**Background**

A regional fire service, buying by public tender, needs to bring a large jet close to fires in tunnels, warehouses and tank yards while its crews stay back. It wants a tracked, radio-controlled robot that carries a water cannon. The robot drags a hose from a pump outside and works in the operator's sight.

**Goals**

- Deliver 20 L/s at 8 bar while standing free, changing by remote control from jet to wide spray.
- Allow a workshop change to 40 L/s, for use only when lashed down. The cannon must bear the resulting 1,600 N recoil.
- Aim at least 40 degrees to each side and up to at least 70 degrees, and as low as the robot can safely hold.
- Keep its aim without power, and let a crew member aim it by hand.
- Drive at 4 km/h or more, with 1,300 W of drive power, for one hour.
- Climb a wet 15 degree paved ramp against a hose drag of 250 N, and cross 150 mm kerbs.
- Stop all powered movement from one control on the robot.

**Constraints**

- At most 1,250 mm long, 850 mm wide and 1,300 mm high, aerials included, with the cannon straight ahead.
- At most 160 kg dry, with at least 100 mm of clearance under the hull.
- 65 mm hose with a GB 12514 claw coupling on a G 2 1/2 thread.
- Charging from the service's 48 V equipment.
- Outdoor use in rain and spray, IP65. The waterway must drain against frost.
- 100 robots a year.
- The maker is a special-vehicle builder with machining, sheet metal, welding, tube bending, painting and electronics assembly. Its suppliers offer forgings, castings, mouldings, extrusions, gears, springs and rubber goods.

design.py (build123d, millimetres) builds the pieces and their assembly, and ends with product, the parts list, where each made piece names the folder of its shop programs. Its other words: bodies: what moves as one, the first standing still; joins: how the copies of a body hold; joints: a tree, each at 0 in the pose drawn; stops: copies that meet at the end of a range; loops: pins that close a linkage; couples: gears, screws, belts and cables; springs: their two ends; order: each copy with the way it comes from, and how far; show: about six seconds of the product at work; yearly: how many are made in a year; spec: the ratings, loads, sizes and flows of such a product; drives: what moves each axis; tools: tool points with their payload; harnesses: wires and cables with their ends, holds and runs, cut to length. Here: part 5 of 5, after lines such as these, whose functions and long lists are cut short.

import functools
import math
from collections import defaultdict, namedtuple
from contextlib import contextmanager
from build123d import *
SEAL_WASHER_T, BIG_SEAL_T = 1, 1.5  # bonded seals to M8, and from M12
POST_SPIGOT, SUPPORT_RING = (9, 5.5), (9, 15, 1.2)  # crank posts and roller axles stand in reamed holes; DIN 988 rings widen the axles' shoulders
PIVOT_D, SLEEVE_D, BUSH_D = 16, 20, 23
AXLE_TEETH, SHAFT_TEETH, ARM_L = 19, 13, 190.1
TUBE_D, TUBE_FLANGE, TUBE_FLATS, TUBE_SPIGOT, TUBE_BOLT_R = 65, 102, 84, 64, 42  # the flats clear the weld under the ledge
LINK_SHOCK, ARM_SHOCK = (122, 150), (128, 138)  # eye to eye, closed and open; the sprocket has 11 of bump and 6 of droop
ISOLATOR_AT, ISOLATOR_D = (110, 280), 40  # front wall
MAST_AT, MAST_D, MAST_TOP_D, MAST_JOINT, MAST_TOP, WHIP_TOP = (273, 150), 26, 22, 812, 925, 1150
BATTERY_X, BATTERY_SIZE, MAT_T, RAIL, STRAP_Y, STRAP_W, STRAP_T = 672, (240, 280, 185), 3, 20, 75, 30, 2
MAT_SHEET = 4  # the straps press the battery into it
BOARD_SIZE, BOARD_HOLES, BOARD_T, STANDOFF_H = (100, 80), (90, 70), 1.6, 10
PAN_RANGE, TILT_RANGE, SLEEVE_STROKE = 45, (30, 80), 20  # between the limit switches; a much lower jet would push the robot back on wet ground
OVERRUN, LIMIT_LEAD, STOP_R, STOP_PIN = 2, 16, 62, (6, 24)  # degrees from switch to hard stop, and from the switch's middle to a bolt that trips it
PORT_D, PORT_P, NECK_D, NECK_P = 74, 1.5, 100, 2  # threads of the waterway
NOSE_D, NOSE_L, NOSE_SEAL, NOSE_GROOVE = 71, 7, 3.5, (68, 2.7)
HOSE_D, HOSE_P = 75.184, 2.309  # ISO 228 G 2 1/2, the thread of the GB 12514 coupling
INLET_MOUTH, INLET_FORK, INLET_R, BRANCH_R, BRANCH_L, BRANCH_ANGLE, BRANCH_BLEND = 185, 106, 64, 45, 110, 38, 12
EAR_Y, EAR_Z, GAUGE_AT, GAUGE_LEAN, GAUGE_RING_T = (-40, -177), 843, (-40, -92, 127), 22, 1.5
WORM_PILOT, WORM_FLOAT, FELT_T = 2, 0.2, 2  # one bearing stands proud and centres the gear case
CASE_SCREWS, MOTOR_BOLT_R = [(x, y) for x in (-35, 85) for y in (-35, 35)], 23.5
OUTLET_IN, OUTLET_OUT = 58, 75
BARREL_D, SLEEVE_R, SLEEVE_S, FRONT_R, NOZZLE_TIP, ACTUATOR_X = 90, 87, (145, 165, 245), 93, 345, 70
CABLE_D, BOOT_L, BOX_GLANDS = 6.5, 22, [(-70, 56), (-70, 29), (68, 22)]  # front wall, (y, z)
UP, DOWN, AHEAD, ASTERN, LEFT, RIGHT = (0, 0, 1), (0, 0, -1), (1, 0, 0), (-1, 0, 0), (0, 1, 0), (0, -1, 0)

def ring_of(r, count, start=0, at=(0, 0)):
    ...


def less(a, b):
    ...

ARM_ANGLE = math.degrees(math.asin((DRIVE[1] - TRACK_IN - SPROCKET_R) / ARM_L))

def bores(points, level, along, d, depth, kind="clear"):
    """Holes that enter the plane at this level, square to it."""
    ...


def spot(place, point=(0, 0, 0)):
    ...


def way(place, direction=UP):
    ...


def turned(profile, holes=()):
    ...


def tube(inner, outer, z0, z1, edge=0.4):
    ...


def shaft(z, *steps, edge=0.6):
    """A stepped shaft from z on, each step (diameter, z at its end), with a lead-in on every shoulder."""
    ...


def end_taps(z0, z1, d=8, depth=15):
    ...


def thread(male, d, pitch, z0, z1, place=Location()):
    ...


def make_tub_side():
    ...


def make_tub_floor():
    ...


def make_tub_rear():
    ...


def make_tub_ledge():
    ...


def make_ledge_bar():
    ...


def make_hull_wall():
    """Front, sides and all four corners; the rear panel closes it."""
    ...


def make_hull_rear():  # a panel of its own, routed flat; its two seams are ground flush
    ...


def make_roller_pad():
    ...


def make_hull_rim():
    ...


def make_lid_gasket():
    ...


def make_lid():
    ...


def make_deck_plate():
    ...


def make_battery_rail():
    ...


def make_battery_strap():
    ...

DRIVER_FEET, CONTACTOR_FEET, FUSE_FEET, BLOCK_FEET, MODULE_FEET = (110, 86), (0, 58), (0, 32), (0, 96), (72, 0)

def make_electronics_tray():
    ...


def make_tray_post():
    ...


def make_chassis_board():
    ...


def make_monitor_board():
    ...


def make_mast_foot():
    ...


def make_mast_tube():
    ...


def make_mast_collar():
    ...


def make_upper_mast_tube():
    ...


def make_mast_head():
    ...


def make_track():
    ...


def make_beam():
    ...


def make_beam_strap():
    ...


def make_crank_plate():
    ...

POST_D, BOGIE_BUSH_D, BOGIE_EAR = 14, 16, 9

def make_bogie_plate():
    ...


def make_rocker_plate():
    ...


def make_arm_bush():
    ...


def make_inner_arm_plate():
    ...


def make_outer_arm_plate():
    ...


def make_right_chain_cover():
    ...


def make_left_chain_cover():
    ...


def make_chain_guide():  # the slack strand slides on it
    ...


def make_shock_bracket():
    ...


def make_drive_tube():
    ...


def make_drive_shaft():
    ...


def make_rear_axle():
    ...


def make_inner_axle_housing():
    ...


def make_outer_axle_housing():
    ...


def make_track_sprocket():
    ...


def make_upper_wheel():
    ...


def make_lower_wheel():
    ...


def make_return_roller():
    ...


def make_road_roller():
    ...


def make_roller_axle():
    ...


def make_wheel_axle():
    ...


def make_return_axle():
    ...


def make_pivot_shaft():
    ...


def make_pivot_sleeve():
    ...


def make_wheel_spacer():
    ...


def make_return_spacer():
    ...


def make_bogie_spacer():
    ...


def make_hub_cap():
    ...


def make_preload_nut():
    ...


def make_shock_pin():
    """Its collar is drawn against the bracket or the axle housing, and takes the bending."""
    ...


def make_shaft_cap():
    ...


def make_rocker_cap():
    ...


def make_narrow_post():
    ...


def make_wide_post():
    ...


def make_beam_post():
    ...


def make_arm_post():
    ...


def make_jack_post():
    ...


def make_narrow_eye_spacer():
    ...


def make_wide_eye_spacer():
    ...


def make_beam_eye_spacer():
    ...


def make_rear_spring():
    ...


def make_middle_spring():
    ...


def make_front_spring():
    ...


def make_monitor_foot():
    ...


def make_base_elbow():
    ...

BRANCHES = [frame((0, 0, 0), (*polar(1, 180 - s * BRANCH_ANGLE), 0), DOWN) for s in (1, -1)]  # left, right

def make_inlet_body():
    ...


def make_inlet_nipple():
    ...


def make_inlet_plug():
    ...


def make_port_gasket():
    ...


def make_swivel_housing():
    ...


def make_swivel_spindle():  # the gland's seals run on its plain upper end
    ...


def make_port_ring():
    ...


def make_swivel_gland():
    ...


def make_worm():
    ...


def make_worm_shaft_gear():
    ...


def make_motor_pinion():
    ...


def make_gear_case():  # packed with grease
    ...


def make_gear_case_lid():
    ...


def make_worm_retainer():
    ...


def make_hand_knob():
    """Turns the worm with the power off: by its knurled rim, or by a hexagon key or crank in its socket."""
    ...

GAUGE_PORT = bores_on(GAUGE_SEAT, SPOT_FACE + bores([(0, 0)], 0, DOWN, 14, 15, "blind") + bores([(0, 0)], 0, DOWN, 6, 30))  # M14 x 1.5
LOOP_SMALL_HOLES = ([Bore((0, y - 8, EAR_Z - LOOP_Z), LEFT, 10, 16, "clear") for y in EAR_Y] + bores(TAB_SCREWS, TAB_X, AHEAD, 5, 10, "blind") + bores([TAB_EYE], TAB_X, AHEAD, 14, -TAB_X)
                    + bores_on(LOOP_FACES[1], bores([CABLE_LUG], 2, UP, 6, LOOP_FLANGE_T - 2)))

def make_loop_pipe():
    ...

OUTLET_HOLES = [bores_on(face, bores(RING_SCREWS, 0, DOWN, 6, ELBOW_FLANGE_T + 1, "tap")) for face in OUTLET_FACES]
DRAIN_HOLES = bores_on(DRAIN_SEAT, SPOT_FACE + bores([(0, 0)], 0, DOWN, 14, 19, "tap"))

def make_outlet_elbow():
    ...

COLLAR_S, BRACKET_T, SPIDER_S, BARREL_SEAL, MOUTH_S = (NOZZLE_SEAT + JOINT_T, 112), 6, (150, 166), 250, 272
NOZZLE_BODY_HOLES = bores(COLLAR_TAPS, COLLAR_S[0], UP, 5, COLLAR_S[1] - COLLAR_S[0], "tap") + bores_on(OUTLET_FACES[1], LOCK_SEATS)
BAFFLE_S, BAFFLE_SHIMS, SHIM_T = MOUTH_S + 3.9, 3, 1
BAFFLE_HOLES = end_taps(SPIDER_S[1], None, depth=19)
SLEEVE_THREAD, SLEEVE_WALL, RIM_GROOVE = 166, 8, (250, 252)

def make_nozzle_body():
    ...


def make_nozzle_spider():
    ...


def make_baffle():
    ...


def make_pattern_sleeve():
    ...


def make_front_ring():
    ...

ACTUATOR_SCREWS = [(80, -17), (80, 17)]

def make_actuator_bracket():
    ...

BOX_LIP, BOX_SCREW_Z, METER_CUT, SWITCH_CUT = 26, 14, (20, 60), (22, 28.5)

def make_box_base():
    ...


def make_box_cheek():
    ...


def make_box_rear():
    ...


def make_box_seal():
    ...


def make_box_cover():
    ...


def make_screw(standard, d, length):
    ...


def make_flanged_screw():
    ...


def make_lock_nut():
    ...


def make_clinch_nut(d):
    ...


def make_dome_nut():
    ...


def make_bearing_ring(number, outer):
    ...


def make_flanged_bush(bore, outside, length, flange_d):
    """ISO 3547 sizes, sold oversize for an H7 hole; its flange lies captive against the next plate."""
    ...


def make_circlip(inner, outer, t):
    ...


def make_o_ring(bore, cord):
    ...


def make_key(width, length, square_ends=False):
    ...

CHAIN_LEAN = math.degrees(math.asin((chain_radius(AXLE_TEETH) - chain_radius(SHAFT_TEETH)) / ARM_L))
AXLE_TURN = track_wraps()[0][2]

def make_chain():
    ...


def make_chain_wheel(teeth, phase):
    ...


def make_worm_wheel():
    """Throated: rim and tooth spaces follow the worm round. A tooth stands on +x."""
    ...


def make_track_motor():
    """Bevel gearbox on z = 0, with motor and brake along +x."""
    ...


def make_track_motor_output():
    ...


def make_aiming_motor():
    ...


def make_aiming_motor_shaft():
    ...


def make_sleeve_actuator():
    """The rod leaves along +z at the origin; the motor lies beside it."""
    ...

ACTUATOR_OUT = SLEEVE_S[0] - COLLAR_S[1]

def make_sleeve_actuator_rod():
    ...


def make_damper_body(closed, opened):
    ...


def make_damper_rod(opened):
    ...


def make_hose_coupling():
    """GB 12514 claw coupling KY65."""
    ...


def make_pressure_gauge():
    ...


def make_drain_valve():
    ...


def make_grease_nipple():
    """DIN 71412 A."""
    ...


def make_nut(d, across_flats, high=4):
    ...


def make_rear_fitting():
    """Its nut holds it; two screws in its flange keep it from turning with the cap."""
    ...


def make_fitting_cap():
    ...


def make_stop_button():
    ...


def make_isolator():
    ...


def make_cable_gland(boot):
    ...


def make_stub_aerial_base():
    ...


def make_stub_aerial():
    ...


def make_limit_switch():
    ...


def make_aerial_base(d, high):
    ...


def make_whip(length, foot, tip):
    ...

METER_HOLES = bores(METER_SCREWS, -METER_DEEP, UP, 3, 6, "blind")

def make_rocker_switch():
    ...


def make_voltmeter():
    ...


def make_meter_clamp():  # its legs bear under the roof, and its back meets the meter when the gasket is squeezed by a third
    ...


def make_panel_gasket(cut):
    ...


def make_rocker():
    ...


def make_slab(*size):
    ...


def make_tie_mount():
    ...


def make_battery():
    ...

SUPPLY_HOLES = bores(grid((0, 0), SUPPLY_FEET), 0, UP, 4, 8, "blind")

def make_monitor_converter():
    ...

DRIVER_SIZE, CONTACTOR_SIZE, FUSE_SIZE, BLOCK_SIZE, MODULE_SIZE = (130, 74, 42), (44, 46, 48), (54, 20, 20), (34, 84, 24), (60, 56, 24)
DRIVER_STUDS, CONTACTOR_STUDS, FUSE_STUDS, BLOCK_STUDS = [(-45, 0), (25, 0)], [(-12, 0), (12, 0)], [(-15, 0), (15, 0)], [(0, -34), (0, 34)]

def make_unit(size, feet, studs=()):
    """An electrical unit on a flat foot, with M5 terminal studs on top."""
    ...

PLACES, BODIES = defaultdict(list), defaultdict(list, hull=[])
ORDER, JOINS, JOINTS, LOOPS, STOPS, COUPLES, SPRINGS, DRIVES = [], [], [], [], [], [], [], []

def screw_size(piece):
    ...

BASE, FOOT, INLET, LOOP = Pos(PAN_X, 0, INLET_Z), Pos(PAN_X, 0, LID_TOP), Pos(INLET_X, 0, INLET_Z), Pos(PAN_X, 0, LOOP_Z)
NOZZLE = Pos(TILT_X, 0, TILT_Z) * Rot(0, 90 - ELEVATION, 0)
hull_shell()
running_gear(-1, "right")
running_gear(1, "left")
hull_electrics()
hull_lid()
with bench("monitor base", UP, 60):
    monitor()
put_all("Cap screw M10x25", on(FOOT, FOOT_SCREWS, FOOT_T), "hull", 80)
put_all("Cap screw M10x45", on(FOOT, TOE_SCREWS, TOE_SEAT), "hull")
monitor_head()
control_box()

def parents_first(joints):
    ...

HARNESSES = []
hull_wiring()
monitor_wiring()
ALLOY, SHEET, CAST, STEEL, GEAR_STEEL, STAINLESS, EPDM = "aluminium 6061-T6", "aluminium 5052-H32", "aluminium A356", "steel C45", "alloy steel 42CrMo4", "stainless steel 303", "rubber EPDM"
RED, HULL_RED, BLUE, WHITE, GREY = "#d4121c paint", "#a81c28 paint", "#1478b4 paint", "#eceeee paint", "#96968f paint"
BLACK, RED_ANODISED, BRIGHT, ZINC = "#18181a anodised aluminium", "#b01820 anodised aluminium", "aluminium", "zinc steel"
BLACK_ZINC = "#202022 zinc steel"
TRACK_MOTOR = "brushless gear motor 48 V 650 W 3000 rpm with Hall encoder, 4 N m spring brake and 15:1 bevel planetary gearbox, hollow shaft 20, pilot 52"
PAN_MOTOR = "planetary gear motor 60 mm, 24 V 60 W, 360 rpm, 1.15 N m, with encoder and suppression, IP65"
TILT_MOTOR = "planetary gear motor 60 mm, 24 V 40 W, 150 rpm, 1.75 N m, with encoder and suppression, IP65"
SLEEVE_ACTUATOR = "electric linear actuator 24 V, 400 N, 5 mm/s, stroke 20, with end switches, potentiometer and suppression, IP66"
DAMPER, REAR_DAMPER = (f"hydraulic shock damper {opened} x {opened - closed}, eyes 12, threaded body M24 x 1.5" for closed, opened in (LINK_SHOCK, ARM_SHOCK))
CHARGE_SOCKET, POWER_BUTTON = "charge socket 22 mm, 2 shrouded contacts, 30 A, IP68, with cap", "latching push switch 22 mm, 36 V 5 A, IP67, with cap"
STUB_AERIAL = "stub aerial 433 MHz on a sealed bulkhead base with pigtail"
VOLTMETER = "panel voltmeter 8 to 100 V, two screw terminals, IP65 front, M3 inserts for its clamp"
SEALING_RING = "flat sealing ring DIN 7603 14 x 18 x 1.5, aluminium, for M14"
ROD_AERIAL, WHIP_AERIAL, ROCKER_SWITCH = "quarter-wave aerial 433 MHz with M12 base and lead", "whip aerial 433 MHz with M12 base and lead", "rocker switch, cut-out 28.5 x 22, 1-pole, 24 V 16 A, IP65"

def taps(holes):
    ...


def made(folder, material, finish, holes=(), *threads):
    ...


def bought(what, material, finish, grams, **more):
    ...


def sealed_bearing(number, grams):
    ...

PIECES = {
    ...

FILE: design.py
    "Worm retainer": made("worm_retainer", SHEET, RED),
    "Hand knob": made("hand_knob", ALLOY, BLACK),
    "Loop pipe": made("loop_pipe", CAST, RED, GAUGE_PORT + LOOP_SMALL_HOLES),
    "Outlet elbow": made("outlet_elbow", CAST, RED, OUTLET_HOLES[0] + OUTLET_HOLES[1] + DRAIN_HOLES),
    "Nozzle body": made("nozzle_body", ALLOY, BLACK, NOZZLE_BODY_HOLES, thread(True, PORT_D, PORT_P, OUTLET_OUT, COLLAR_S[0] - 3)),
    "Nozzle spider": made("nozzle_spider", ALLOY, BRIGHT),
    "Baffle": made("baffle", ALLOY, BRIGHT, BAFFLE_HOLES),
    "Pattern sleeve": made("pattern_sleeve", ALLOY, BLACK, [], thread(False, SLEEVE_THREAD, 2, SLEEVE_S[2] - 14, SLEEVE_S[2])),
    "Front ring": made("front_ring", ALLOY, BRIGHT, [], thread(True, SLEEVE_THREAD, 2, SLEEVE_S[2] - 14, SLEEVE_S[2] - 4)),
    "Actuator bracket": made("actuator_bracket", ALLOY, BLACK),
    "Box base": made("box_base", SHEET, GREY),
    "Box cheek": made("box_cheek", SHEET, GREY),
    "Box rear": made("box_rear", SHEET, GREY),
    "Arm bush": made("arm_bush", "phosphor bronze", "bronze"),
    "Box cover": made("box_cover", SHEET, GREY),
    "Track motor": bought(TRACK_MOTOR, "steel", "black paint", 6500, threads=taps(bores(ring_of(TUBE_BOLT_R, 4, 45), 0, DOWN, 8, 15, "blind"))),
    "Track motor output": bought(TRACK_MOTOR, "steel", "steel", 300),
    "Pan motor": bought(PAN_MOTOR, "steel", "black paint", 1400, threads=taps(bores(ring_of(MOTOR_BOLT_R, 4, 45), 0, DOWN, 5, 10, "blind"))),
    "Pan motor shaft": bought(PAN_MOTOR, "steel", "steel", 35),
    "Tilt motor": bought(TILT_MOTOR, "steel", "black paint", 1400, threads=taps(bores(ring_of(MOTOR_BOLT_R, 4, 45), 0, DOWN, 5, 10, "blind"))),
    "Tilt motor shaft": bought(TILT_MOTOR, "steel", "steel", 35),
    "Sleeve actuator": bought(SLEEVE_ACTUATOR, "aluminium", "black paint", 480, threads=taps(bores([less(p, (ACTUATOR_X, 0)) for p in ACTUATOR_SCREWS], 0, DOWN, 5, 12, "blind"))),
    "Sleeve actuator rod": bought(SLEEVE_ACTUATOR, "stainless steel", "stainless steel", 50, threads=taps(end_taps(None, ACTUATOR_OUT, 5, 11))),
    "Damper body": bought(DAMPER, "aluminium", "dark grey paint", 110, threads=[thread(True, 24, 1.5, 14, 44)]),
    "Damper rod": bought(DAMPER, "steel", "chrome", 80),
    "Rear damper body": bought(REAR_DAMPER, "aluminium", "dark grey paint", 110, threads=[thread(True, 24, 1.5, 14, 44)]),
    "Rear damper rod": bought(REAR_DAMPER, "steel", "chrome", 75),
    "Track": bought("endless rubber track 150 x 60 x 38, toothed inside, aramid cord, flame-retardant CR", "rubber CR", "black rubber", 6600),
    "Chain": bought("roller chain 08B-1, simplex, 46 pitches", "steel", "steel", 410),
    "Chain wheel 13": bought("sprocket 08B-1, 13 teeth, bore 22, two keyways 6, hub 18 long", "steel C45", "steel", 150),
    "Chain wheel 19": bought("sprocket 08B-1, 19 teeth, bore 22, two keyways 6, hub 18 long", "steel C45", "steel", 290),
    "Worm wheel": bought("throated worm wheel, module 1.5, 60 teeth, for a single-start right-hand worm of 21, CuSn12, bore 75, keyway 4", "phosphor bronze", "bronze", 490),
    "Bearing 6001 inner ring": sealed_bearing("6001", 8),
    "Bearing 6001 outer ring": sealed_bearing("6001", 14),
    "Bearing 6004 inner ring": sealed_bearing("6004", 26),
    "Bearing 6004 outer ring": sealed_bearing("6004", 43),
    "Bearing 6005 inner ring": sealed_bearing("6005", 31),
    "Bearing 6005 outer ring": sealed_bearing("6005", 49),
    "Bearing 6201 inner ring": sealed_bearing("6201", 13),
    "Bearing 6201 outer ring": sealed_bearing("6201", 24),
    "Bearing 6205 inner ring": {"bought": "BEARING 6205"},
    "Bearing 6205 outer ring": {"bought": "BEARING 6205"},
    "Bearing 3004 inner ring": bought("double-row ball bearing 3004-2RS, 20 x 42 x 16, stainless", "stainless steel", "steel", 35),
    "Bearing 3004 outer ring": bought("double-row ball bearing 3004-2RS, 20 x 42 x 16, stainless", "stainless steel", "steel", 55),
    "Bearing 61815 inner ring": sealed_bearing("61815", 70),
    "Bearing 61815 outer ring": sealed_bearing("61815", 80),
    "Pivot bush": bought("flanged plain bush 20 x 23 x 7, flange 30, plastic", "PA6-GF30", "dark grey plastic", 2),
    "Bogie bush": bought("flanged plain bush 14 x 16 x 7, flange 22, plastic", "PA6-GF30", "dark grey plastic", 1),
    "Box seal": bought("self-adhesive EPDM foam strip 20 x 3, closed cell", "EPDM foam", "black rubber", 7),
    "Felt ring": bought("oiled felt washer 11.6 x 24 x 2, for a shaft of 12", "felt", "grey felt", 1),
    "Gauge ring": bought(SEALING_RING, "aluminium", "aluminium", 1),
    "Drain ring": bought(SEALING_RING, "aluminium", "aluminium", 1),
    "Drain valve": bought("automatic drain valve M14 x 1.5, spring-opened ball, shuts at 0.5 bar, 16 bar, stainless", "stainless steel", "stainless steel", 22, threads=[thread(True, 14, 1.5, 0, -12)]),
    "Grease nipple": bought("stainless cone-head grease nipple M6 x 1, straight", "stainless steel", "stainless steel", 3, threads=[thread(True, 6, 1, 0, -5.5)]),
    "Support ring": bought("support ring DIN 988 S 9 x 15 x 1.2, stainless", "stainless spring steel 301", "stainless steel", 1),
    "Baffle shim": bought("shim ring DIN 988 8 x 14 x 1, stainless", "stainless steel", "stainless steel", 0.8),
    "Bonded seal M4": bought("bonded seal M4, 4.5 x 7 x 1, stainless with nitrile lip", "stainless steel", "stainless steel", 0.2),
    "Bonded seal M5": bought("bonded seal M5, 5.7 x 9 x 1, stainless with nitrile lip", "stainless steel", "stainless steel", 0.3),
    "Bonded seal M8": bought("bonded seal M8, 8.7 x 14 x 1, stainless with nitrile lip", "stainless steel", "stainless steel", 0.6),
    "Bonded seal M12": bought("bonded seal M12, 12.7 x 18 x 1.5, stainless with nitrile lip", "stainless steel", "stainless steel", 1.2),
    "Bonded seal M20": bought("bonded seal M20, 20.7 x 28 x 1.5, stainless with nitrile lip", "stainless steel", "stainless steel", 2.6),
    "Drain plug": bought("taper screw plug DIN 906 M14 x 1.5, hexagon socket", "stainless steel", "stainless steel", 9, threads=[thread(True, 14, 1.5, 0, -10)]),
    "Jack nut": {"bought": "ISO4032 M8"},
    "Pin nut": {"bought": "ISO4035 M12"},
    "Clinch nut M4": {"bought": "CLINCH M4"},
    "Clinch nut M5": {"bought": "CLINCH M5"},
    "Circlip 42": bought("internal circlip DIN 472 42 x 1.75", "spring steel", "blackened steel", 6, flexible=True),
    "Circlip 30": bought("external circlip DIN 471 30 x 1.5", "spring steel", "blackened steel", 4, flexible=True),
    "Shaft seal": bought("rotary shaft seal 25 x 52 x 7, type A, nbr", "rubber NBR", "black rubber", 18),
    "Tube O-ring": bought("O-ring 61 x 2 NBR", "rubber NBR", "black rubber", 1),
    "Screw O-ring": bought("O-ring 10 x 1.5 NBR", "rubber NBR", "black rubber", 0.1),
    "Swivel O-ring": bought("O-ring 74 x 2.5 NBR", "rubber NBR", "black rubber", 1.5),
    "Flange O-ring": bought("O-ring 68 x 2 EPDM", "rubber EPDM", "black rubber", 1),
    "Sleeve O-ring": bought("O-ring 86 x 2.4 EPDM", "rubber EPDM", "black rubber", 2),
    "Neck O-ring": bought("O-ring 92 x 2.4 EPDM", "rubber EPDM", "black rubber", 2),
    "Key 4x16": bought("parallel key DIN 6885 A 4 x 4 x 16", "steel C45", "steel", 2),
    "Key 4x25": bought("parallel key DIN 6885 A 4 x 4 x 25", "steel C45", "steel", 3),
    "Key 6x18": bought("parallel key DIN 6885 B 6 x 6 x 18", "steel C45", "steel", 5),
    "Key 6x32": bought("parallel key DIN 6885 A 6 x 6 x 32", "steel C45", "steel", 9),
    "Key 8x40": bought("parallel key DIN 6885 A 8 x 7 x 40", "steel C45", "steel", 17),
    "Stop pin": bought("hardened dowel pin ISO 8734 6 m6 x 24, stainless", "stainless steel 420", "stainless steel", 5),
    "Knob pin": bought("coiled spring pin ISO 8750 4 x 30, stainless", "stainless spring steel 301", "stainless steel", 2),
    "Hose coupling": bought("fire hose claw coupling KY65, G 2 1/2 female, with its gaskets, GB 12514", "aluminium", "aluminium", 450, threads=[thread(False, HOSE_D, HOSE_P, 0, 20)]),
    "Pressure gauge": bought("back-entry pressure gauge 63, 0 to 16 bar, M14 x 1.5, stainless case", "stainless steel", "stainless steel", 190, threads=[thread(True, 14, 1.5, 0, -12)]),
    "Limit switch": bought("twin inductive proximity switch 24 V, range 4 mm, flush mounting, NPN, IP67", "PBT", "#c8141e plastic", 60),
    "Battery": bought("LiFePO4 battery 48 V 40 Ah with BMS protection and thermistor", "ABS", "dark grey plastic", 17000),
    "Battery mat": bought("self-adhesive EPDM foam mat 220 x 260 x 4", "EPDM foam", "black rubber", 35),
    "Monitor converter": bought("DC-DC converter 48 V to 24 V 8 A, current-limited, potted aluminium case, screw terminals", "aluminium", "aluminium", 290, threads=taps(SUPPLY_HOLES)),
    "Motor driver": bought("brushless motor driver 48 V, 20 A, 45 A peak, Hall inputs, brake output", "aluminium", "dark grey paint", 520),
    "Contactor": bought("DC contactor 48 V 100 A with precharge, coil 24 V 4 W", "PBT", "black plastic", 190),
    "Fuse holder": bought("MIDI fuse 58 V 40 A in its holder", "PBT", "black plastic", 45),
    "Fuse block": bought("blade fuse block 58 V, four ways with negative bus and screw terminals, fuses 1, 3, 5 and 15 A", "PBT", "black plastic", 90),
    "Converter": bought("DC-DC converter 48 V to 24 V 3 A, current-limited, common negative", "aluminium", "aluminium", 140),
    "Radio receiver": bought("radio control receiver 433 MHz with telemetry, two aerials, serial port, 5 V", "aluminium", "black paint", 90),
    "Charge socket": bought(CHARGE_SOCKET, "PA6", "black plastic", 26, threads=[thread(True, 22, 1, 0, -12)]),
    "Charge socket cap": bought(CHARGE_SOCKET, "PA6", "#2a55a5 plastic", 4),
    "Power button": bought(POWER_BUTTON, "PA6", "black plastic", 26, threads=[thread(True, 22, 1, 0, -12)]),
    "Power button cap": bought(POWER_BUTTON, "PA6", "#2a55a5 plastic", 4),
    "Emergency stop button": bought("emergency stop button 22 mm, one-piece, 40 mm head, 2 NC, 24 V 10 A, IP65", "PA6", "red plastic", 45, threads=[thread(True, 22, 1, 0, -12)]),
    "Isolator": bought("battery isolator switch 48 V 100 A, IP67", "PA6", "black plastic", 130, threads=[thread(True, ISOLATOR_D, 1.5, 0, -12)]),
    "Tie mount": bought("self-adhesive cable tie mount 28 x 28", "PA6", "black plastic", 3),
    "Breather patch": bought("self-adhesive breather membrane 38 x 56", "PET", "#d2a03c plastic", 1),
    "Cable gland": bought("cable gland M16 x 1.5, IP68", "PA6", "white plastic", 8, threads=[thread(True, 16, 1.5, 0, -9)]),
    "Booted cable gland": bought("cable gland M16 x 1.5 with bend boot, IP68", "PA6", "#20a890 plastic", 12, threads=[thread(True, 16, 1.5, 0, -9)]),
    "Lid gland": bought("cable gland M16 x 1.5 with O-ring, IP68", "brass", "nickel", 25, threads=[thread(True, 16, 1.5, 0, -9)]),
    "Panel nut M8": bought("panel nut M8 x 1", "brass", "nickel", 2, threads=[thread(False, 8, 1, 0, 4)]),
    "Panel nut M16": bought("panel nut M16 x 1.5", "brass", "nickel", 5, threads=[thread(False, 16, 1.5, 0, 4)]),
    "Panel nut M22": bought("panel nut M22 x 1", "brass", "nickel", 7, threads=[thread(False, 22, 1, 0, 4)]),
    "Panel nut M40": bought("panel nut M40 x 1.5", "brass", "nickel", 20, threads=[thread(False, 40, 1.5, 0, 4)]),
    "Stub aerial base": bought(STUB_AERIAL, "brass", "brass", 8, threads=[thread(True, 8, 1, 0, -8)]),
    "Stub aerial": bought(STUB_AERIAL, "TPE", "black plastic", 7),
    "Rod aerial base": bought(ROD_AERIAL, "brass", "chrome", 35, threads=[thread(True, 12, 1.75, 0, -14)]),
    "Rod aerial": bought(ROD_AERIAL, "TPE", "black plastic", 12),
    "Whip aerial base": bought(WHIP_AERIAL, "aluminium", "chrome", 70, threads=[thread(True, 12, 1.75, 0, -14)]),
    "Whip aerial": bought(WHIP_AERIAL, "stainless steel", "black paint", 20),
    "Rocker switch": bought(ROCKER_SWITCH, "PA6", "black plastic", 14),
    "Rocker": bought(ROCKER_SWITCH, "PC", "red plastic", 2),
    "Switch gasket": bought("panel gasket for a cut-out of 28.5 x 22, closed-cell EPDM foam 1.5", "EPDM foam", "black rubber", 0.1),
    "Voltmeter": bought(VOLTMETER, "PBT", "#5a2830 plastic", 22, threads=taps(METER_HOLES)),
    "Meter clamp": bought("panel meter clamp for a cut-out of 60 x 20", "steel", ZINC, 9),
    "Meter gasket": bought("panel gasket for a cut-out of 60 x 20, closed-cell EPDM foam 1.5", "EPDM foam", "black rubber", 0.2),
    "Standoff": {"bought": "STANDOFF M3x10"},
    "Lock nut M8": {"bought": "ISO7040 M8"},
    "Dome nut M8": {"bought": "DIN1587 M8"},
    **{piece: {"bought": "{} M{}x{}".format(*size), "finish": BLACK_ZINC if size[:2] == ("ISO7380", 8) else ZINC if piece.startswith("Limit") else "stainless steel"} for piece in PLACES if (size := screw_size(piece))},
    "Flanged screw M6x16, thread lock": bought("flanged button head screw ISO 7380-2 M6x16, 10.9, black zinc", "steel", BLACK_ZINC, 5, threads=[thread(True, 6, 1, 0, -16)]),
}


def copies(piece, shape=None):
    shape = shape or make_screw(*screw_size(piece))
    return [place * shape for place in PLACES[piece]]


if __name__ == "__main__":
    assembly = Compound(children=[
        *copies("Tub floor", make_tub_floor()),  # Tub floor
        *copies("Tub side", make_tub_side()),  # Tub side
        *copies("Tub rear", make_tub_rear()),  # Tub rear
        *copies("Tub ledge", make_tub_ledge()),  # Tub ledge
        *copies("Ledge bar", make_ledge_bar()),  # Ledge bar
        *copies("Battery rail", make_battery_rail()),  # Battery rail
        *copies("Tray post", make_tray_post()),  # Tray post
        *copies("Hull wall", make_hull_wall()),  # Hull wall
        *copies("Hull rear", make_hull_rear()),  # Hull rear
        *copies("Roller pad", make_roller_pad()),  # Roller pad
        *copies("Hull rim", make_hull_rim()),  # Hull rim
        *copies("Lid gasket", make_lid_gasket()),  # Lid gasket
        *copies("Lid", make_lid()),  # Lid
        *copies("Deck plate", make_deck_plate()),  # Deck plate
        *copies("Battery strap", make_battery_strap()),  # Battery strap
        *copies("Electronics tray", make_electronics_tray()),  # Electronics tray
        *copies("Chassis board", make_chassis_board()),  # Chassis board
        *copies("Monitor board", make_monitor_board()),  # Monitor board
        *copies("Mast foot", make_mast_foot()),  # Mast foot
        *copies("Mast tube", make_mast_tube()),  # Mast tube
        *copies("Mast collar", make_mast_collar()),  # Mast collar
        *copies("Upper mast tube", make_upper_mast_tube()),  # Upper mast tube
        *copies("Mast head", make_mast_head()),  # Mast head
        *copies("Beam", make_beam()),  # Beam
        *copies("Beam strap", make_beam_strap()),  # Beam strap
        *copies("Crank plate", make_crank_plate()),  # Crank plate
        *copies("Bogie plate", make_bogie_plate()),  # Bogie plate
        *copies("Rocker plate", make_rocker_plate()),  # Rocker plate
        *copies("Inner arm plate", make_inner_arm_plate()),  # Inner arm plate
        *copies("Outer arm plate", make_outer_arm_plate()),  # Outer arm plate
        *copies("Right chain cover", make_right_chain_cover()),  # Right chain cover
        *copies("Left chain cover", make_left_chain_cover()),  # Left chain cover
        *copies("Chain guide", make_chain_guide()),  # Chain guide

        *copies("Shock bracket", make_shock_bracket()),  # Shock bracket
        *copies("Drive tube", make_drive_tube()),  # Drive tube
        *copies("Drive shaft", make_drive_shaft()),  # Drive shaft
        *copies("Rear axle", make_rear_axle()),  # Rear axle
        *copies("Inner axle housing", make_inner_axle_housing()),  # Inner axle housing
        *copies("Outer axle housing", make_outer_axle_housing()),  # Outer axle housing
        *copies("Track sprocket", make_track_sprocket()),  # Track sprocket
        *copies("Upper wheel", make_upper_wheel()),  # Upper wheel
        *copies("Lower wheel", make_lower_wheel()),  # Lower wheel
        *copies("Return roller", make_return_roller()),  # Return roller
        *copies("Road roller", make_road_roller()),  # Road roller
        *copies("Roller axle", make_roller_axle()),  # Roller axle
        *copies("Wheel axle", make_wheel_axle()),  # Wheel axle
        *copies("Return axle", make_return_axle()),  # Return axle
        *copies("Pivot shaft", make_pivot_shaft()),  # Pivot shaft
        *copies("Pivot sleeve", make_pivot_sleeve()),  # Pivot sleeve
        *copies("Wheel spacer", make_wheel_spacer()),  # Wheel spacer
        *copies("Return spacer", make_return_spacer()),  # Return spacer
        *copies("Bogie spacer", make_bogie_spacer()),  # Bogie spacer
        *copies("Hub cap", make_hub_cap()),  # Hub cap
        *copies("Preload nut", make_preload_nut()),  # Preload nut
        *copies("Shaft cap", make_shaft_cap()),  # Shaft cap
        *copies("Rocker cap", make_rocker_cap()),  # Rocker cap
        *copies("Narrow post", make_narrow_post()),  # Narrow post
        *copies("Wide post", make_wide_post()),  # Wide post
        *copies("Beam post", make_beam_post()),  # Beam post
        *copies("Arm post", make_arm_post()),  # Arm post
        *copies("Jack post", make_jack_post()),  # Jack post
        *copies("Shock pin", make_shock_pin()),  # Shock pin
        *copies("Narrow eye spacer", make_narrow_eye_spacer()),  # Narrow eye spacer
        *copies("Wide eye spacer", make_wide_eye_spacer()),  # Wide eye spacer
        *copies("Beam eye spacer", make_beam_eye_spacer()),  # Beam eye spacer
        *copies("Rear spring", make_rear_spring()),  # Rear spring
        *copies("Middle spring", make_middle_spring()),  # Middle spring
        *copies("Front spring", make_front_spring()),  # Front spring
        *copies("Monitor foot", make_monitor_foot()),  # Monitor foot
        *copies("Base elbow", make_base_elbow()),  # Base elbow
        *copies("Inlet body", make_inlet_body()),  # Inlet body
        *copies("Inlet nipple", make_inlet_nipple()),  # Inlet nipple
        *copies("Inlet plug", make_inlet_plug()),  # Inlet plug
        *copies("Port gasket", make_port_gasket()),  # Port gasket
        *copies("Swivel housing", make_swivel_housing()),  # Swivel housing
        *copies("Swivel spindle", make_swivel_spindle()),  # Swivel spindle
        *copies("Port ring", make_port_ring()),  # Port ring
        *copies("Swivel gland", make_swivel_gland()),  # Swivel gland
        *copies("Worm", make_worm()),  # Worm
        *copies("Worm shaft gear", make_worm_shaft_gear()),  # Worm shaft gear
        *copies("Motor pinion", make_motor_pinion()),  # Motor pinion
        *copies("Gear case", make_gear_case()),  # Gear case
        *copies("Gear case lid", make_gear_case_lid()),  # Gear case lid
        *copies("Worm retainer", make_worm_retainer()),  # Worm retainer
        *copies("Hand knob", make_hand_knob()),  # Hand knob
        *copies("Loop pipe", make_loop_pipe()),  # Loop pipe
        *copies("Outlet elbow", make_outlet_elbow()),  # Outlet elbow
        *copies("Nozzle body", make_nozzle_body()),  # Nozzle body
        *copies("Nozzle spider", make_nozzle_spider()),  # Nozzle spider
        *copies("Baffle", make_baffle()),  # Baffle
        *copies("Pattern sleeve", make_pattern_sleeve()),  # Pattern sleeve
        *copies("Front ring", make_front_ring()),  # Front ring
        *copies("Actuator bracket", make_actuator_bracket()),  # Actuator bracket
        *copies("Box base", make_box_base()),  # Box base
        *copies("Box cheek", make_box_cheek()),  # Box cheek
        *copies("Box rear", make_box_rear()),  # Box rear
        *copies("Arm bush", make_arm_bush()),  # Arm bush
        *copies("Box cover", make_box_cover()),  # Box cover
        *copies("Track motor", make_track_motor()),  # Track motor
        *copies("Track motor output", make_track_motor_output()),  # Track motor output
        *copies("Pan motor", make_aiming_motor()),  # Pan motor
        *copies("Pan motor shaft", make_aiming_motor_shaft()),  # Pan motor shaft
        *copies("Tilt motor", make_aiming_motor()),  # Tilt motor
        *copies("Tilt motor shaft", make_aiming_motor_shaft()),  # Tilt motor shaft
        *copies("Sleeve actuator", make_sleeve_actuator()),  # Sleeve actuator
        *copies("Sleeve actuator rod", make_sleeve_actuator_rod()),  # Sleeve actuator rod
        *copies("Damper body", make_damper_body(*LINK_SHOCK)),  # Damper body
        *copies("Damper rod", make_damper_rod(LINK_SHOCK[1])),  # Damper rod
        *copies("Rear damper body", make_damper_body(*ARM_SHOCK)),  # Rear damper body
        *copies("Rear damper rod", make_damper_rod(ARM_SHOCK[1])),  # Rear damper rod
        *copies("Track", make_track()),  # Track
        *copies("Chain", make_chain()),  # Chain
        *copies("Chain wheel 13", make_chain_wheel(SHAFT_TEETH, 0)),  # Chain wheel 13
        *copies("Chain wheel 19", make_chain_wheel(AXLE_TEETH, ARM_ANGLE + 90 - CHAIN_LEAN - AXLE_TURN)),  # Chain wheel 19
        *copies("Worm wheel", make_worm_wheel()),  # Worm wheel
        *copies("Bearing 6001 inner ring", make_bearing_ring("6001", False)),  # Bearing 6001 inner ring
        *copies("Bearing 6001 outer ring", make_bearing_ring("6001", True)),  # Bearing 6001 outer ring
        *copies("Bearing 6004 inner ring", make_bearing_ring("6004", False)),  # Bearing 6004 inner ring
        *copies("Bearing 6004 outer ring", make_bearing_ring("6004", True)),  # Bearing 6004 outer ring
        *copies("Bearing 6005 inner ring", make_bearing_ring("6005", False)),  # Bearing 6005 inner ring
        *copies("Bearing 6005 outer ring", make_bearing_ring("6005", True)),  # Bearing 6005 outer ring
        *copies("Bearing 6201 inner ring", make_bearing_ring("6201", False)),  # Bearing 6201 inner ring
        *copies("Bearing 6201 outer ring", make_bearing_ring("6201", True)),  # Bearing 6201 outer ring
        *copies("Bearing 6205 inner ring", make_bearing_ring("6205", False)),  # Bearing 6205 inner ring
        *copies("Bearing 6205 outer ring", make_bearing_ring("6205", True)),  # Bearing 6205 outer ring
        *copies("Bearing 3004 inner ring", make_bearing_ring("3004", False)),  # Bearing 3004 inner ring
        *copies("Bearing 3004 outer ring", make_bearing_ring("3004", True)),  # Bearing 3004 outer ring
        *copies("Bearing 61815 inner ring", make_bearing_ring("61815", False)),  # Bearing 61815 inner ring
        *copies("Bearing 61815 outer ring", make_bearing_ring("61815", True)),  # Bearing 61815 outer ring
        *copies("Pivot bush", make_flanged_bush(SLEEVE_D, BUSH_D, 7, 30)),  # Pivot bush
        *copies("Bogie bush", make_flanged_bush(POST_D, BOGIE_BUSH_D, 7, 22)),  # Bogie bush
        *copies("Box seal", make_box_seal()),  # Box seal
        *copies("Felt ring", turned(tube(11.6, 24, 0, FELT_T, 0))),  # Felt ring
        *copies("Gauge ring", turned(tube(14.2, 18, 0, GAUGE_RING_T, 0))),  # Gauge ring
        *copies("Drain ring", turned(tube(14.2, 18, 0, GAUGE_RING_T, 0))),  # Drain ring
        *copies("Drain valve", make_drain_valve()),  # Drain valve
        *copies("Grease nipple", make_grease_nipple()),  # Grease nipple
        *copies("Support ring", turned(tube(*SUPPORT_RING[:2], 0, SUPPORT_RING[2], 0))),  # Support ring
        *copies("Baffle shim", turned(tube(8.1, 14, 0, SHIM_T, 0))),  # Baffle shim
        *copies("Bonded seal M4", turned(tube(4.5, 7, 0, SEAL_WASHER_T, 0))),  # Bonded seal M4
        *copies("Bonded seal M5", turned(tube(5.7, 9, 0, SEAL_WASHER_T, 0))),  # Bonded seal M5
        *copies("Bonded seal M8", turned(tube(8.7, 14, 0, SEAL_WASHER_T, 0))),  # Bonded seal M8
        *copies("Bonded seal M12", turned(tube(12.7, 18, 0, BIG_SEAL_T, 0))),  # Bonded seal M12
        *copies("Bonded seal M20", turned(tube(20.7, 28, 0, BIG_SEAL_T, 0))),  # Bonded seal M20
        *copies("Drain plug", make_screw("ISO4026", 14, 10)),  # Drain plug
        *copies("Jack nut", make_nut(8, 13, 6.8)),  # Jack nut
        *copies("Pin nut", make_nut(12, 18, 6)),  # Pin nut
        *copies("Clinch nut M4", make_clinch_nut(4)),  # Clinch nut M4
        *copies("Clinch nut M5", make_clinch_nut(5)),  # Clinch nut M5
        *copies("Circlip 42", make_circlip(37, 44.4, 1.75)),  # Circlip 42
        *copies("Circlip 30", make_circlip(28.6, 36, 1.5)),  # Circlip 30
        *copies("Shaft seal", turned(tube(25, 52, 0, 7))),  # Shaft seal
        *copies("Tube O-ring", make_o_ring(61, 2)),  # Tube O-ring
        *copies("Screw O-ring", make_o_ring(10, 1.5)),  # Screw O-ring
        *copies("Swivel O-ring", make_o_ring(74, 2.5)),  # Swivel O-ring
        *copies("Flange O-ring", make_o_ring(NOSE_GROOVE[0], 2)),  # Flange O-ring
        *copies("Sleeve O-ring", make_o_ring(86, 2.4)),  # Sleeve O-ring
        *copies("Neck O-ring", make_o_ring(92, 2.4)),  # Neck O-ring
        *copies("Key 4x16", make_key(4, 16)),  # Key 4x16
        *copies("Key 4x25", make_key(4, 25)),  # Key 4x25
        *copies("Key 6x18", make_key(6, 18, True)),  # Key 6x18
        *copies("Key 6x32", make_key(6, 32)),  # Key 6x32
        *copies("Key 8x40", make_key(8, 40)),  # Key 8x40
        *copies("Stop pin", turned(shaft(0, STOP_PIN))),  # Stop pin
        *copies("Knob pin", turned(tube(2.4, 4.06, -15, 15, 0.3))),  # Knob pin
        *copies("Hose coupling", make_hose_coupling()),  # Hose coupling
        *copies("Pressure gauge", make_pressure_gauge()),  # Pressure gauge
        *copies("Limit switch", make_limit_switch()),  # Limit switch
        *copies("Battery", make_battery()),  # Battery
        *copies("Battery mat", make_slab(BATTERY_SIZE[0] - 20, BATTERY_SIZE[1] - 20, MAT_SHEET)),  # Battery mat
        *copies("Monitor converter", make_monitor_converter()),  # Monitor converter
        *copies("Motor driver", make_unit(DRIVER_SIZE, DRIVER_FEET, DRIVER_STUDS)),  # Motor driver
        *copies("Contactor", make_unit(CONTACTOR_SIZE, CONTACTOR_FEET, CONTACTOR_STUDS)),  # Contactor
        *copies("Fuse holder", make_unit(FUSE_SIZE, FUSE_FEET, FUSE_STUDS)),  # Fuse holder
        *copies("Fuse block", make_unit(BLOCK_SIZE, BLOCK_FEET, BLOCK_STUDS)),  # Fuse block
        *copies("Converter", make_unit(MODULE_SIZE, MODULE_FEET)),  # Converter
        *copies("Radio receiver", make_unit(MODULE_SIZE, MODULE_FEET)),  # Radio receiver
        *copies("Charge socket", make_rear_fitting()),  # Charge socket
        *copies("Charge socket cap", make_fitting_cap()),  # Charge socket cap
        *copies("Power button", make_rear_fitting()),  # Power button
        *copies("Power button cap", make_fitting_cap()),  # Power button cap
        *copies("Emergency stop button", make_stop_button()),  # Emergency stop button
        *copies("Isolator", make_isolator()),  # Isolator
        *copies("Tie mount", make_tie_mount()),  # Tie mount
        *copies("Breather patch", make_slab(38, 56, 0.5)),  # Breather patch
        *copies("Cable gland", make_cable_gland(0)),  # Cable gland
        *copies("Booted cable gland", make_cable_gland(BOOT_L)),  # Booted cable gland
        *copies("Lid gland", make_cable_gland(0)),  # Lid gland
        *copies("Panel nut M8", make_nut(8, 11)),  # Panel nut M8
        *copies("Panel nut M16", make_nut(16, 20)),  # Panel nut M16
        *copies("Panel nut M22", make_nut(22, 26)),  # Panel nut M22
        *copies("Panel nut M40", make_nut(40, 46)),  # Panel nut M40
        *copies("Stub aerial base", make_stub_aerial_base()),  # Stub aerial base
        *copies("Stub aerial", make_stub_aerial()),  # Stub aerial
        *copies("Rod aerial base", make_aerial_base(18, 22)),  # Rod aerial base
        *copies("Rod aerial", make_whip(104, 11, 6)),  # Rod aerial
        *copies("Whip aerial base", make_aerial_base(38, 18)),  # Whip aerial base
        *copies("Whip aerial", make_whip(WHIP_TOP - MAST_TOP - 18, 10, 3)),  # Whip aerial
        *copies("Rocker switch", make_rocker_switch()),  # Rocker switch
        *copies("Rocker", make_rocker()),  # Rocker
        *copies("Switch gasket", make_panel_gasket(SWITCH_CUT)),  # Switch gasket
        *copies("Voltmeter", make_voltmeter()),  # Voltmeter
        *copies("Meter clamp", make_meter_clamp()),  # Meter clamp
        *copies("Meter gasket", make_panel_gasket(METER_CUT)),  # Meter gasket
        *copies("Standoff", turned(tube(3, 4.2, 0, STANDOFF_H, 0))),  # Standoff
        *copies("Lock nut M8", make_lock_nut()),  # Lock nut M8
        *copies("Dome nut M8", make_dome_nut()),  # Dome nut M8
        *copies("Button screw M3x6, thread lock"),  # Button screw M3x6, thread lock
        *copies("Button screw M4x8, thread lock"),  # Button screw M4x8, thread lock
        *copies("Button screw M5x8, thread lock"),  # Button screw M5x8, thread lock
        *copies("Button screw M5x10, thread lock"),  # Button screw M5x10, thread lock
        *copies("Button screw M5x12, thread lock"),  # Button screw M5x12, thread lock
        *copies("Button screw M5x16, thread lock"),  # Button screw M5x16, thread lock
        *copies("Button screw M5x25, thread lock"),  # Button screw M5x25, thread lock
        *copies("Button screw M5x35, thread lock"),  # Button screw M5x35, thread lock
        *copies("Button screw M8x16, thread lock"),  # Button screw M8x16, thread lock
        *copies("Button screw M8x70"),  # Button screw M8x70
        *copies("Button screw M8x90"),  # Button screw M8x90
        *copies("Cap screw M4x40, thread lock"),  # Cap screw M4x40, thread lock
        *copies("Cap screw M5x30, thread lock"),  # Cap screw M5x30, thread lock
        *copies("Cap screw M6x16, thread lock"),  # Cap screw M6x16, thread lock
        *copies("Cap screw M8x16, thread lock"),  # Cap screw M8x16, thread lock
        *copies("Cap screw M8x30, thread lock"),  # Cap screw M8x30, thread lock
        *copies("Cap screw M8x35, thread lock"),  # Cap screw M8x35, thread lock
        *copies("Cap screw M8x40, thread lock"),  # Cap screw M8x40, thread lock
        *copies("Cap screw M8x110"),  # Cap screw M8x110
        *copies("Cap screw M10x25, thread lock"),  # Cap screw M10x25, thread lock
        *copies("Cap screw M10x45, thread lock"),  # Cap screw M10x45, thread lock
        *copies("Flanged screw M6x16, thread lock", make_flanged_screw()),  # Flanged screw M6x16, thread lock
        *copies("Jack screw M8x70"),  # Jack screw M8x70
        *copies("Limit bolt M8x10, thread lock"),  # Limit bolt M8x10, thread lock
        *copies("Set screw M4x5, thread lock"),  # Set screw M4x5, thread lock
        *copies("Set screw M5x20, thread lock"),  # Set screw M5x20, thread lock
        *copies("Set screw M6x8, thread lock"),  # Set screw M6x8, thread lock
        *copies("Set screw M8x25, thread lock"),  # Set screw M8x25, thread lock
        *copies("Stud M8x65, thread lock"),  # Stud M8x65, thread lock
    ])

product = {
    "name": "Tracked firefighting robot with water monitor",
    "yearly": 100,
    "pieces": PIECES,
    "bodies": dict(BODIES),
    "joins": JOINS,
    "joints": parents_first(JOINTS),
    "loops": LOOPS,
    "stops": STOPS,
    "couples": COUPLES,
    "springs": SPRINGS,
    "drives": DRIVES,
    "harnesses": HARNESSES,
    "order": ORDER,
    "tools": [{"on": "Baffle-1", "at": spot(NOZZLE, (0, 0, NOZZLE_TIP)), "payload_kg": 1.2}],  # the water in elbow and nozzle
    "show": [{"move": {"right drive": -540, "left drive": -540}, "seconds": 1.5, "steady": True},
             {"move": {"pan": 40, "tilt": 45}, "seconds": 1.5},
             {"move": {"pan": -40, "tilt": 10, "sleeve": -SLEEVE_STROKE}, "seconds": 2},
             {"move": {"pan": 0, "tilt": 0, "sleeve": 0}, "seconds": 1.2}],
    "spec": {"grams": 135000,
             "volts": 48, "watts": 1300, "ip": 65, "run_hours": 1, "use": "vehicle, outdoor, wet",
             "mates": [["Inlet nipple-1", "G2 1/2"]],
             # As built the jet recoils with 800 N. At the tilt's lower stop that tips the robot with 250 N m about the sprockets, against 535 of its weight, and needs a friction of 0.4.
             # The monitor itself is sized for the 1,600 N of the fully shimmed baffle.
             "loads": [{"on": "Nozzle body-1", "newtons": 1600, "way": way(NOZZLE, DOWN), "at": spot(NOZZLE, (0, 0, MOUTH_S))}, {"in": "Loop pipe-1", "bar": 8}],
             "flows": [{"of": "water", "bar": 8, "in": spot(INLET * BRANCHES[0], (0, 0, BRANCH_L + 60)), "out": spot(NOZZLE, (0, 21, MOUTH_S - 25))}]},
}
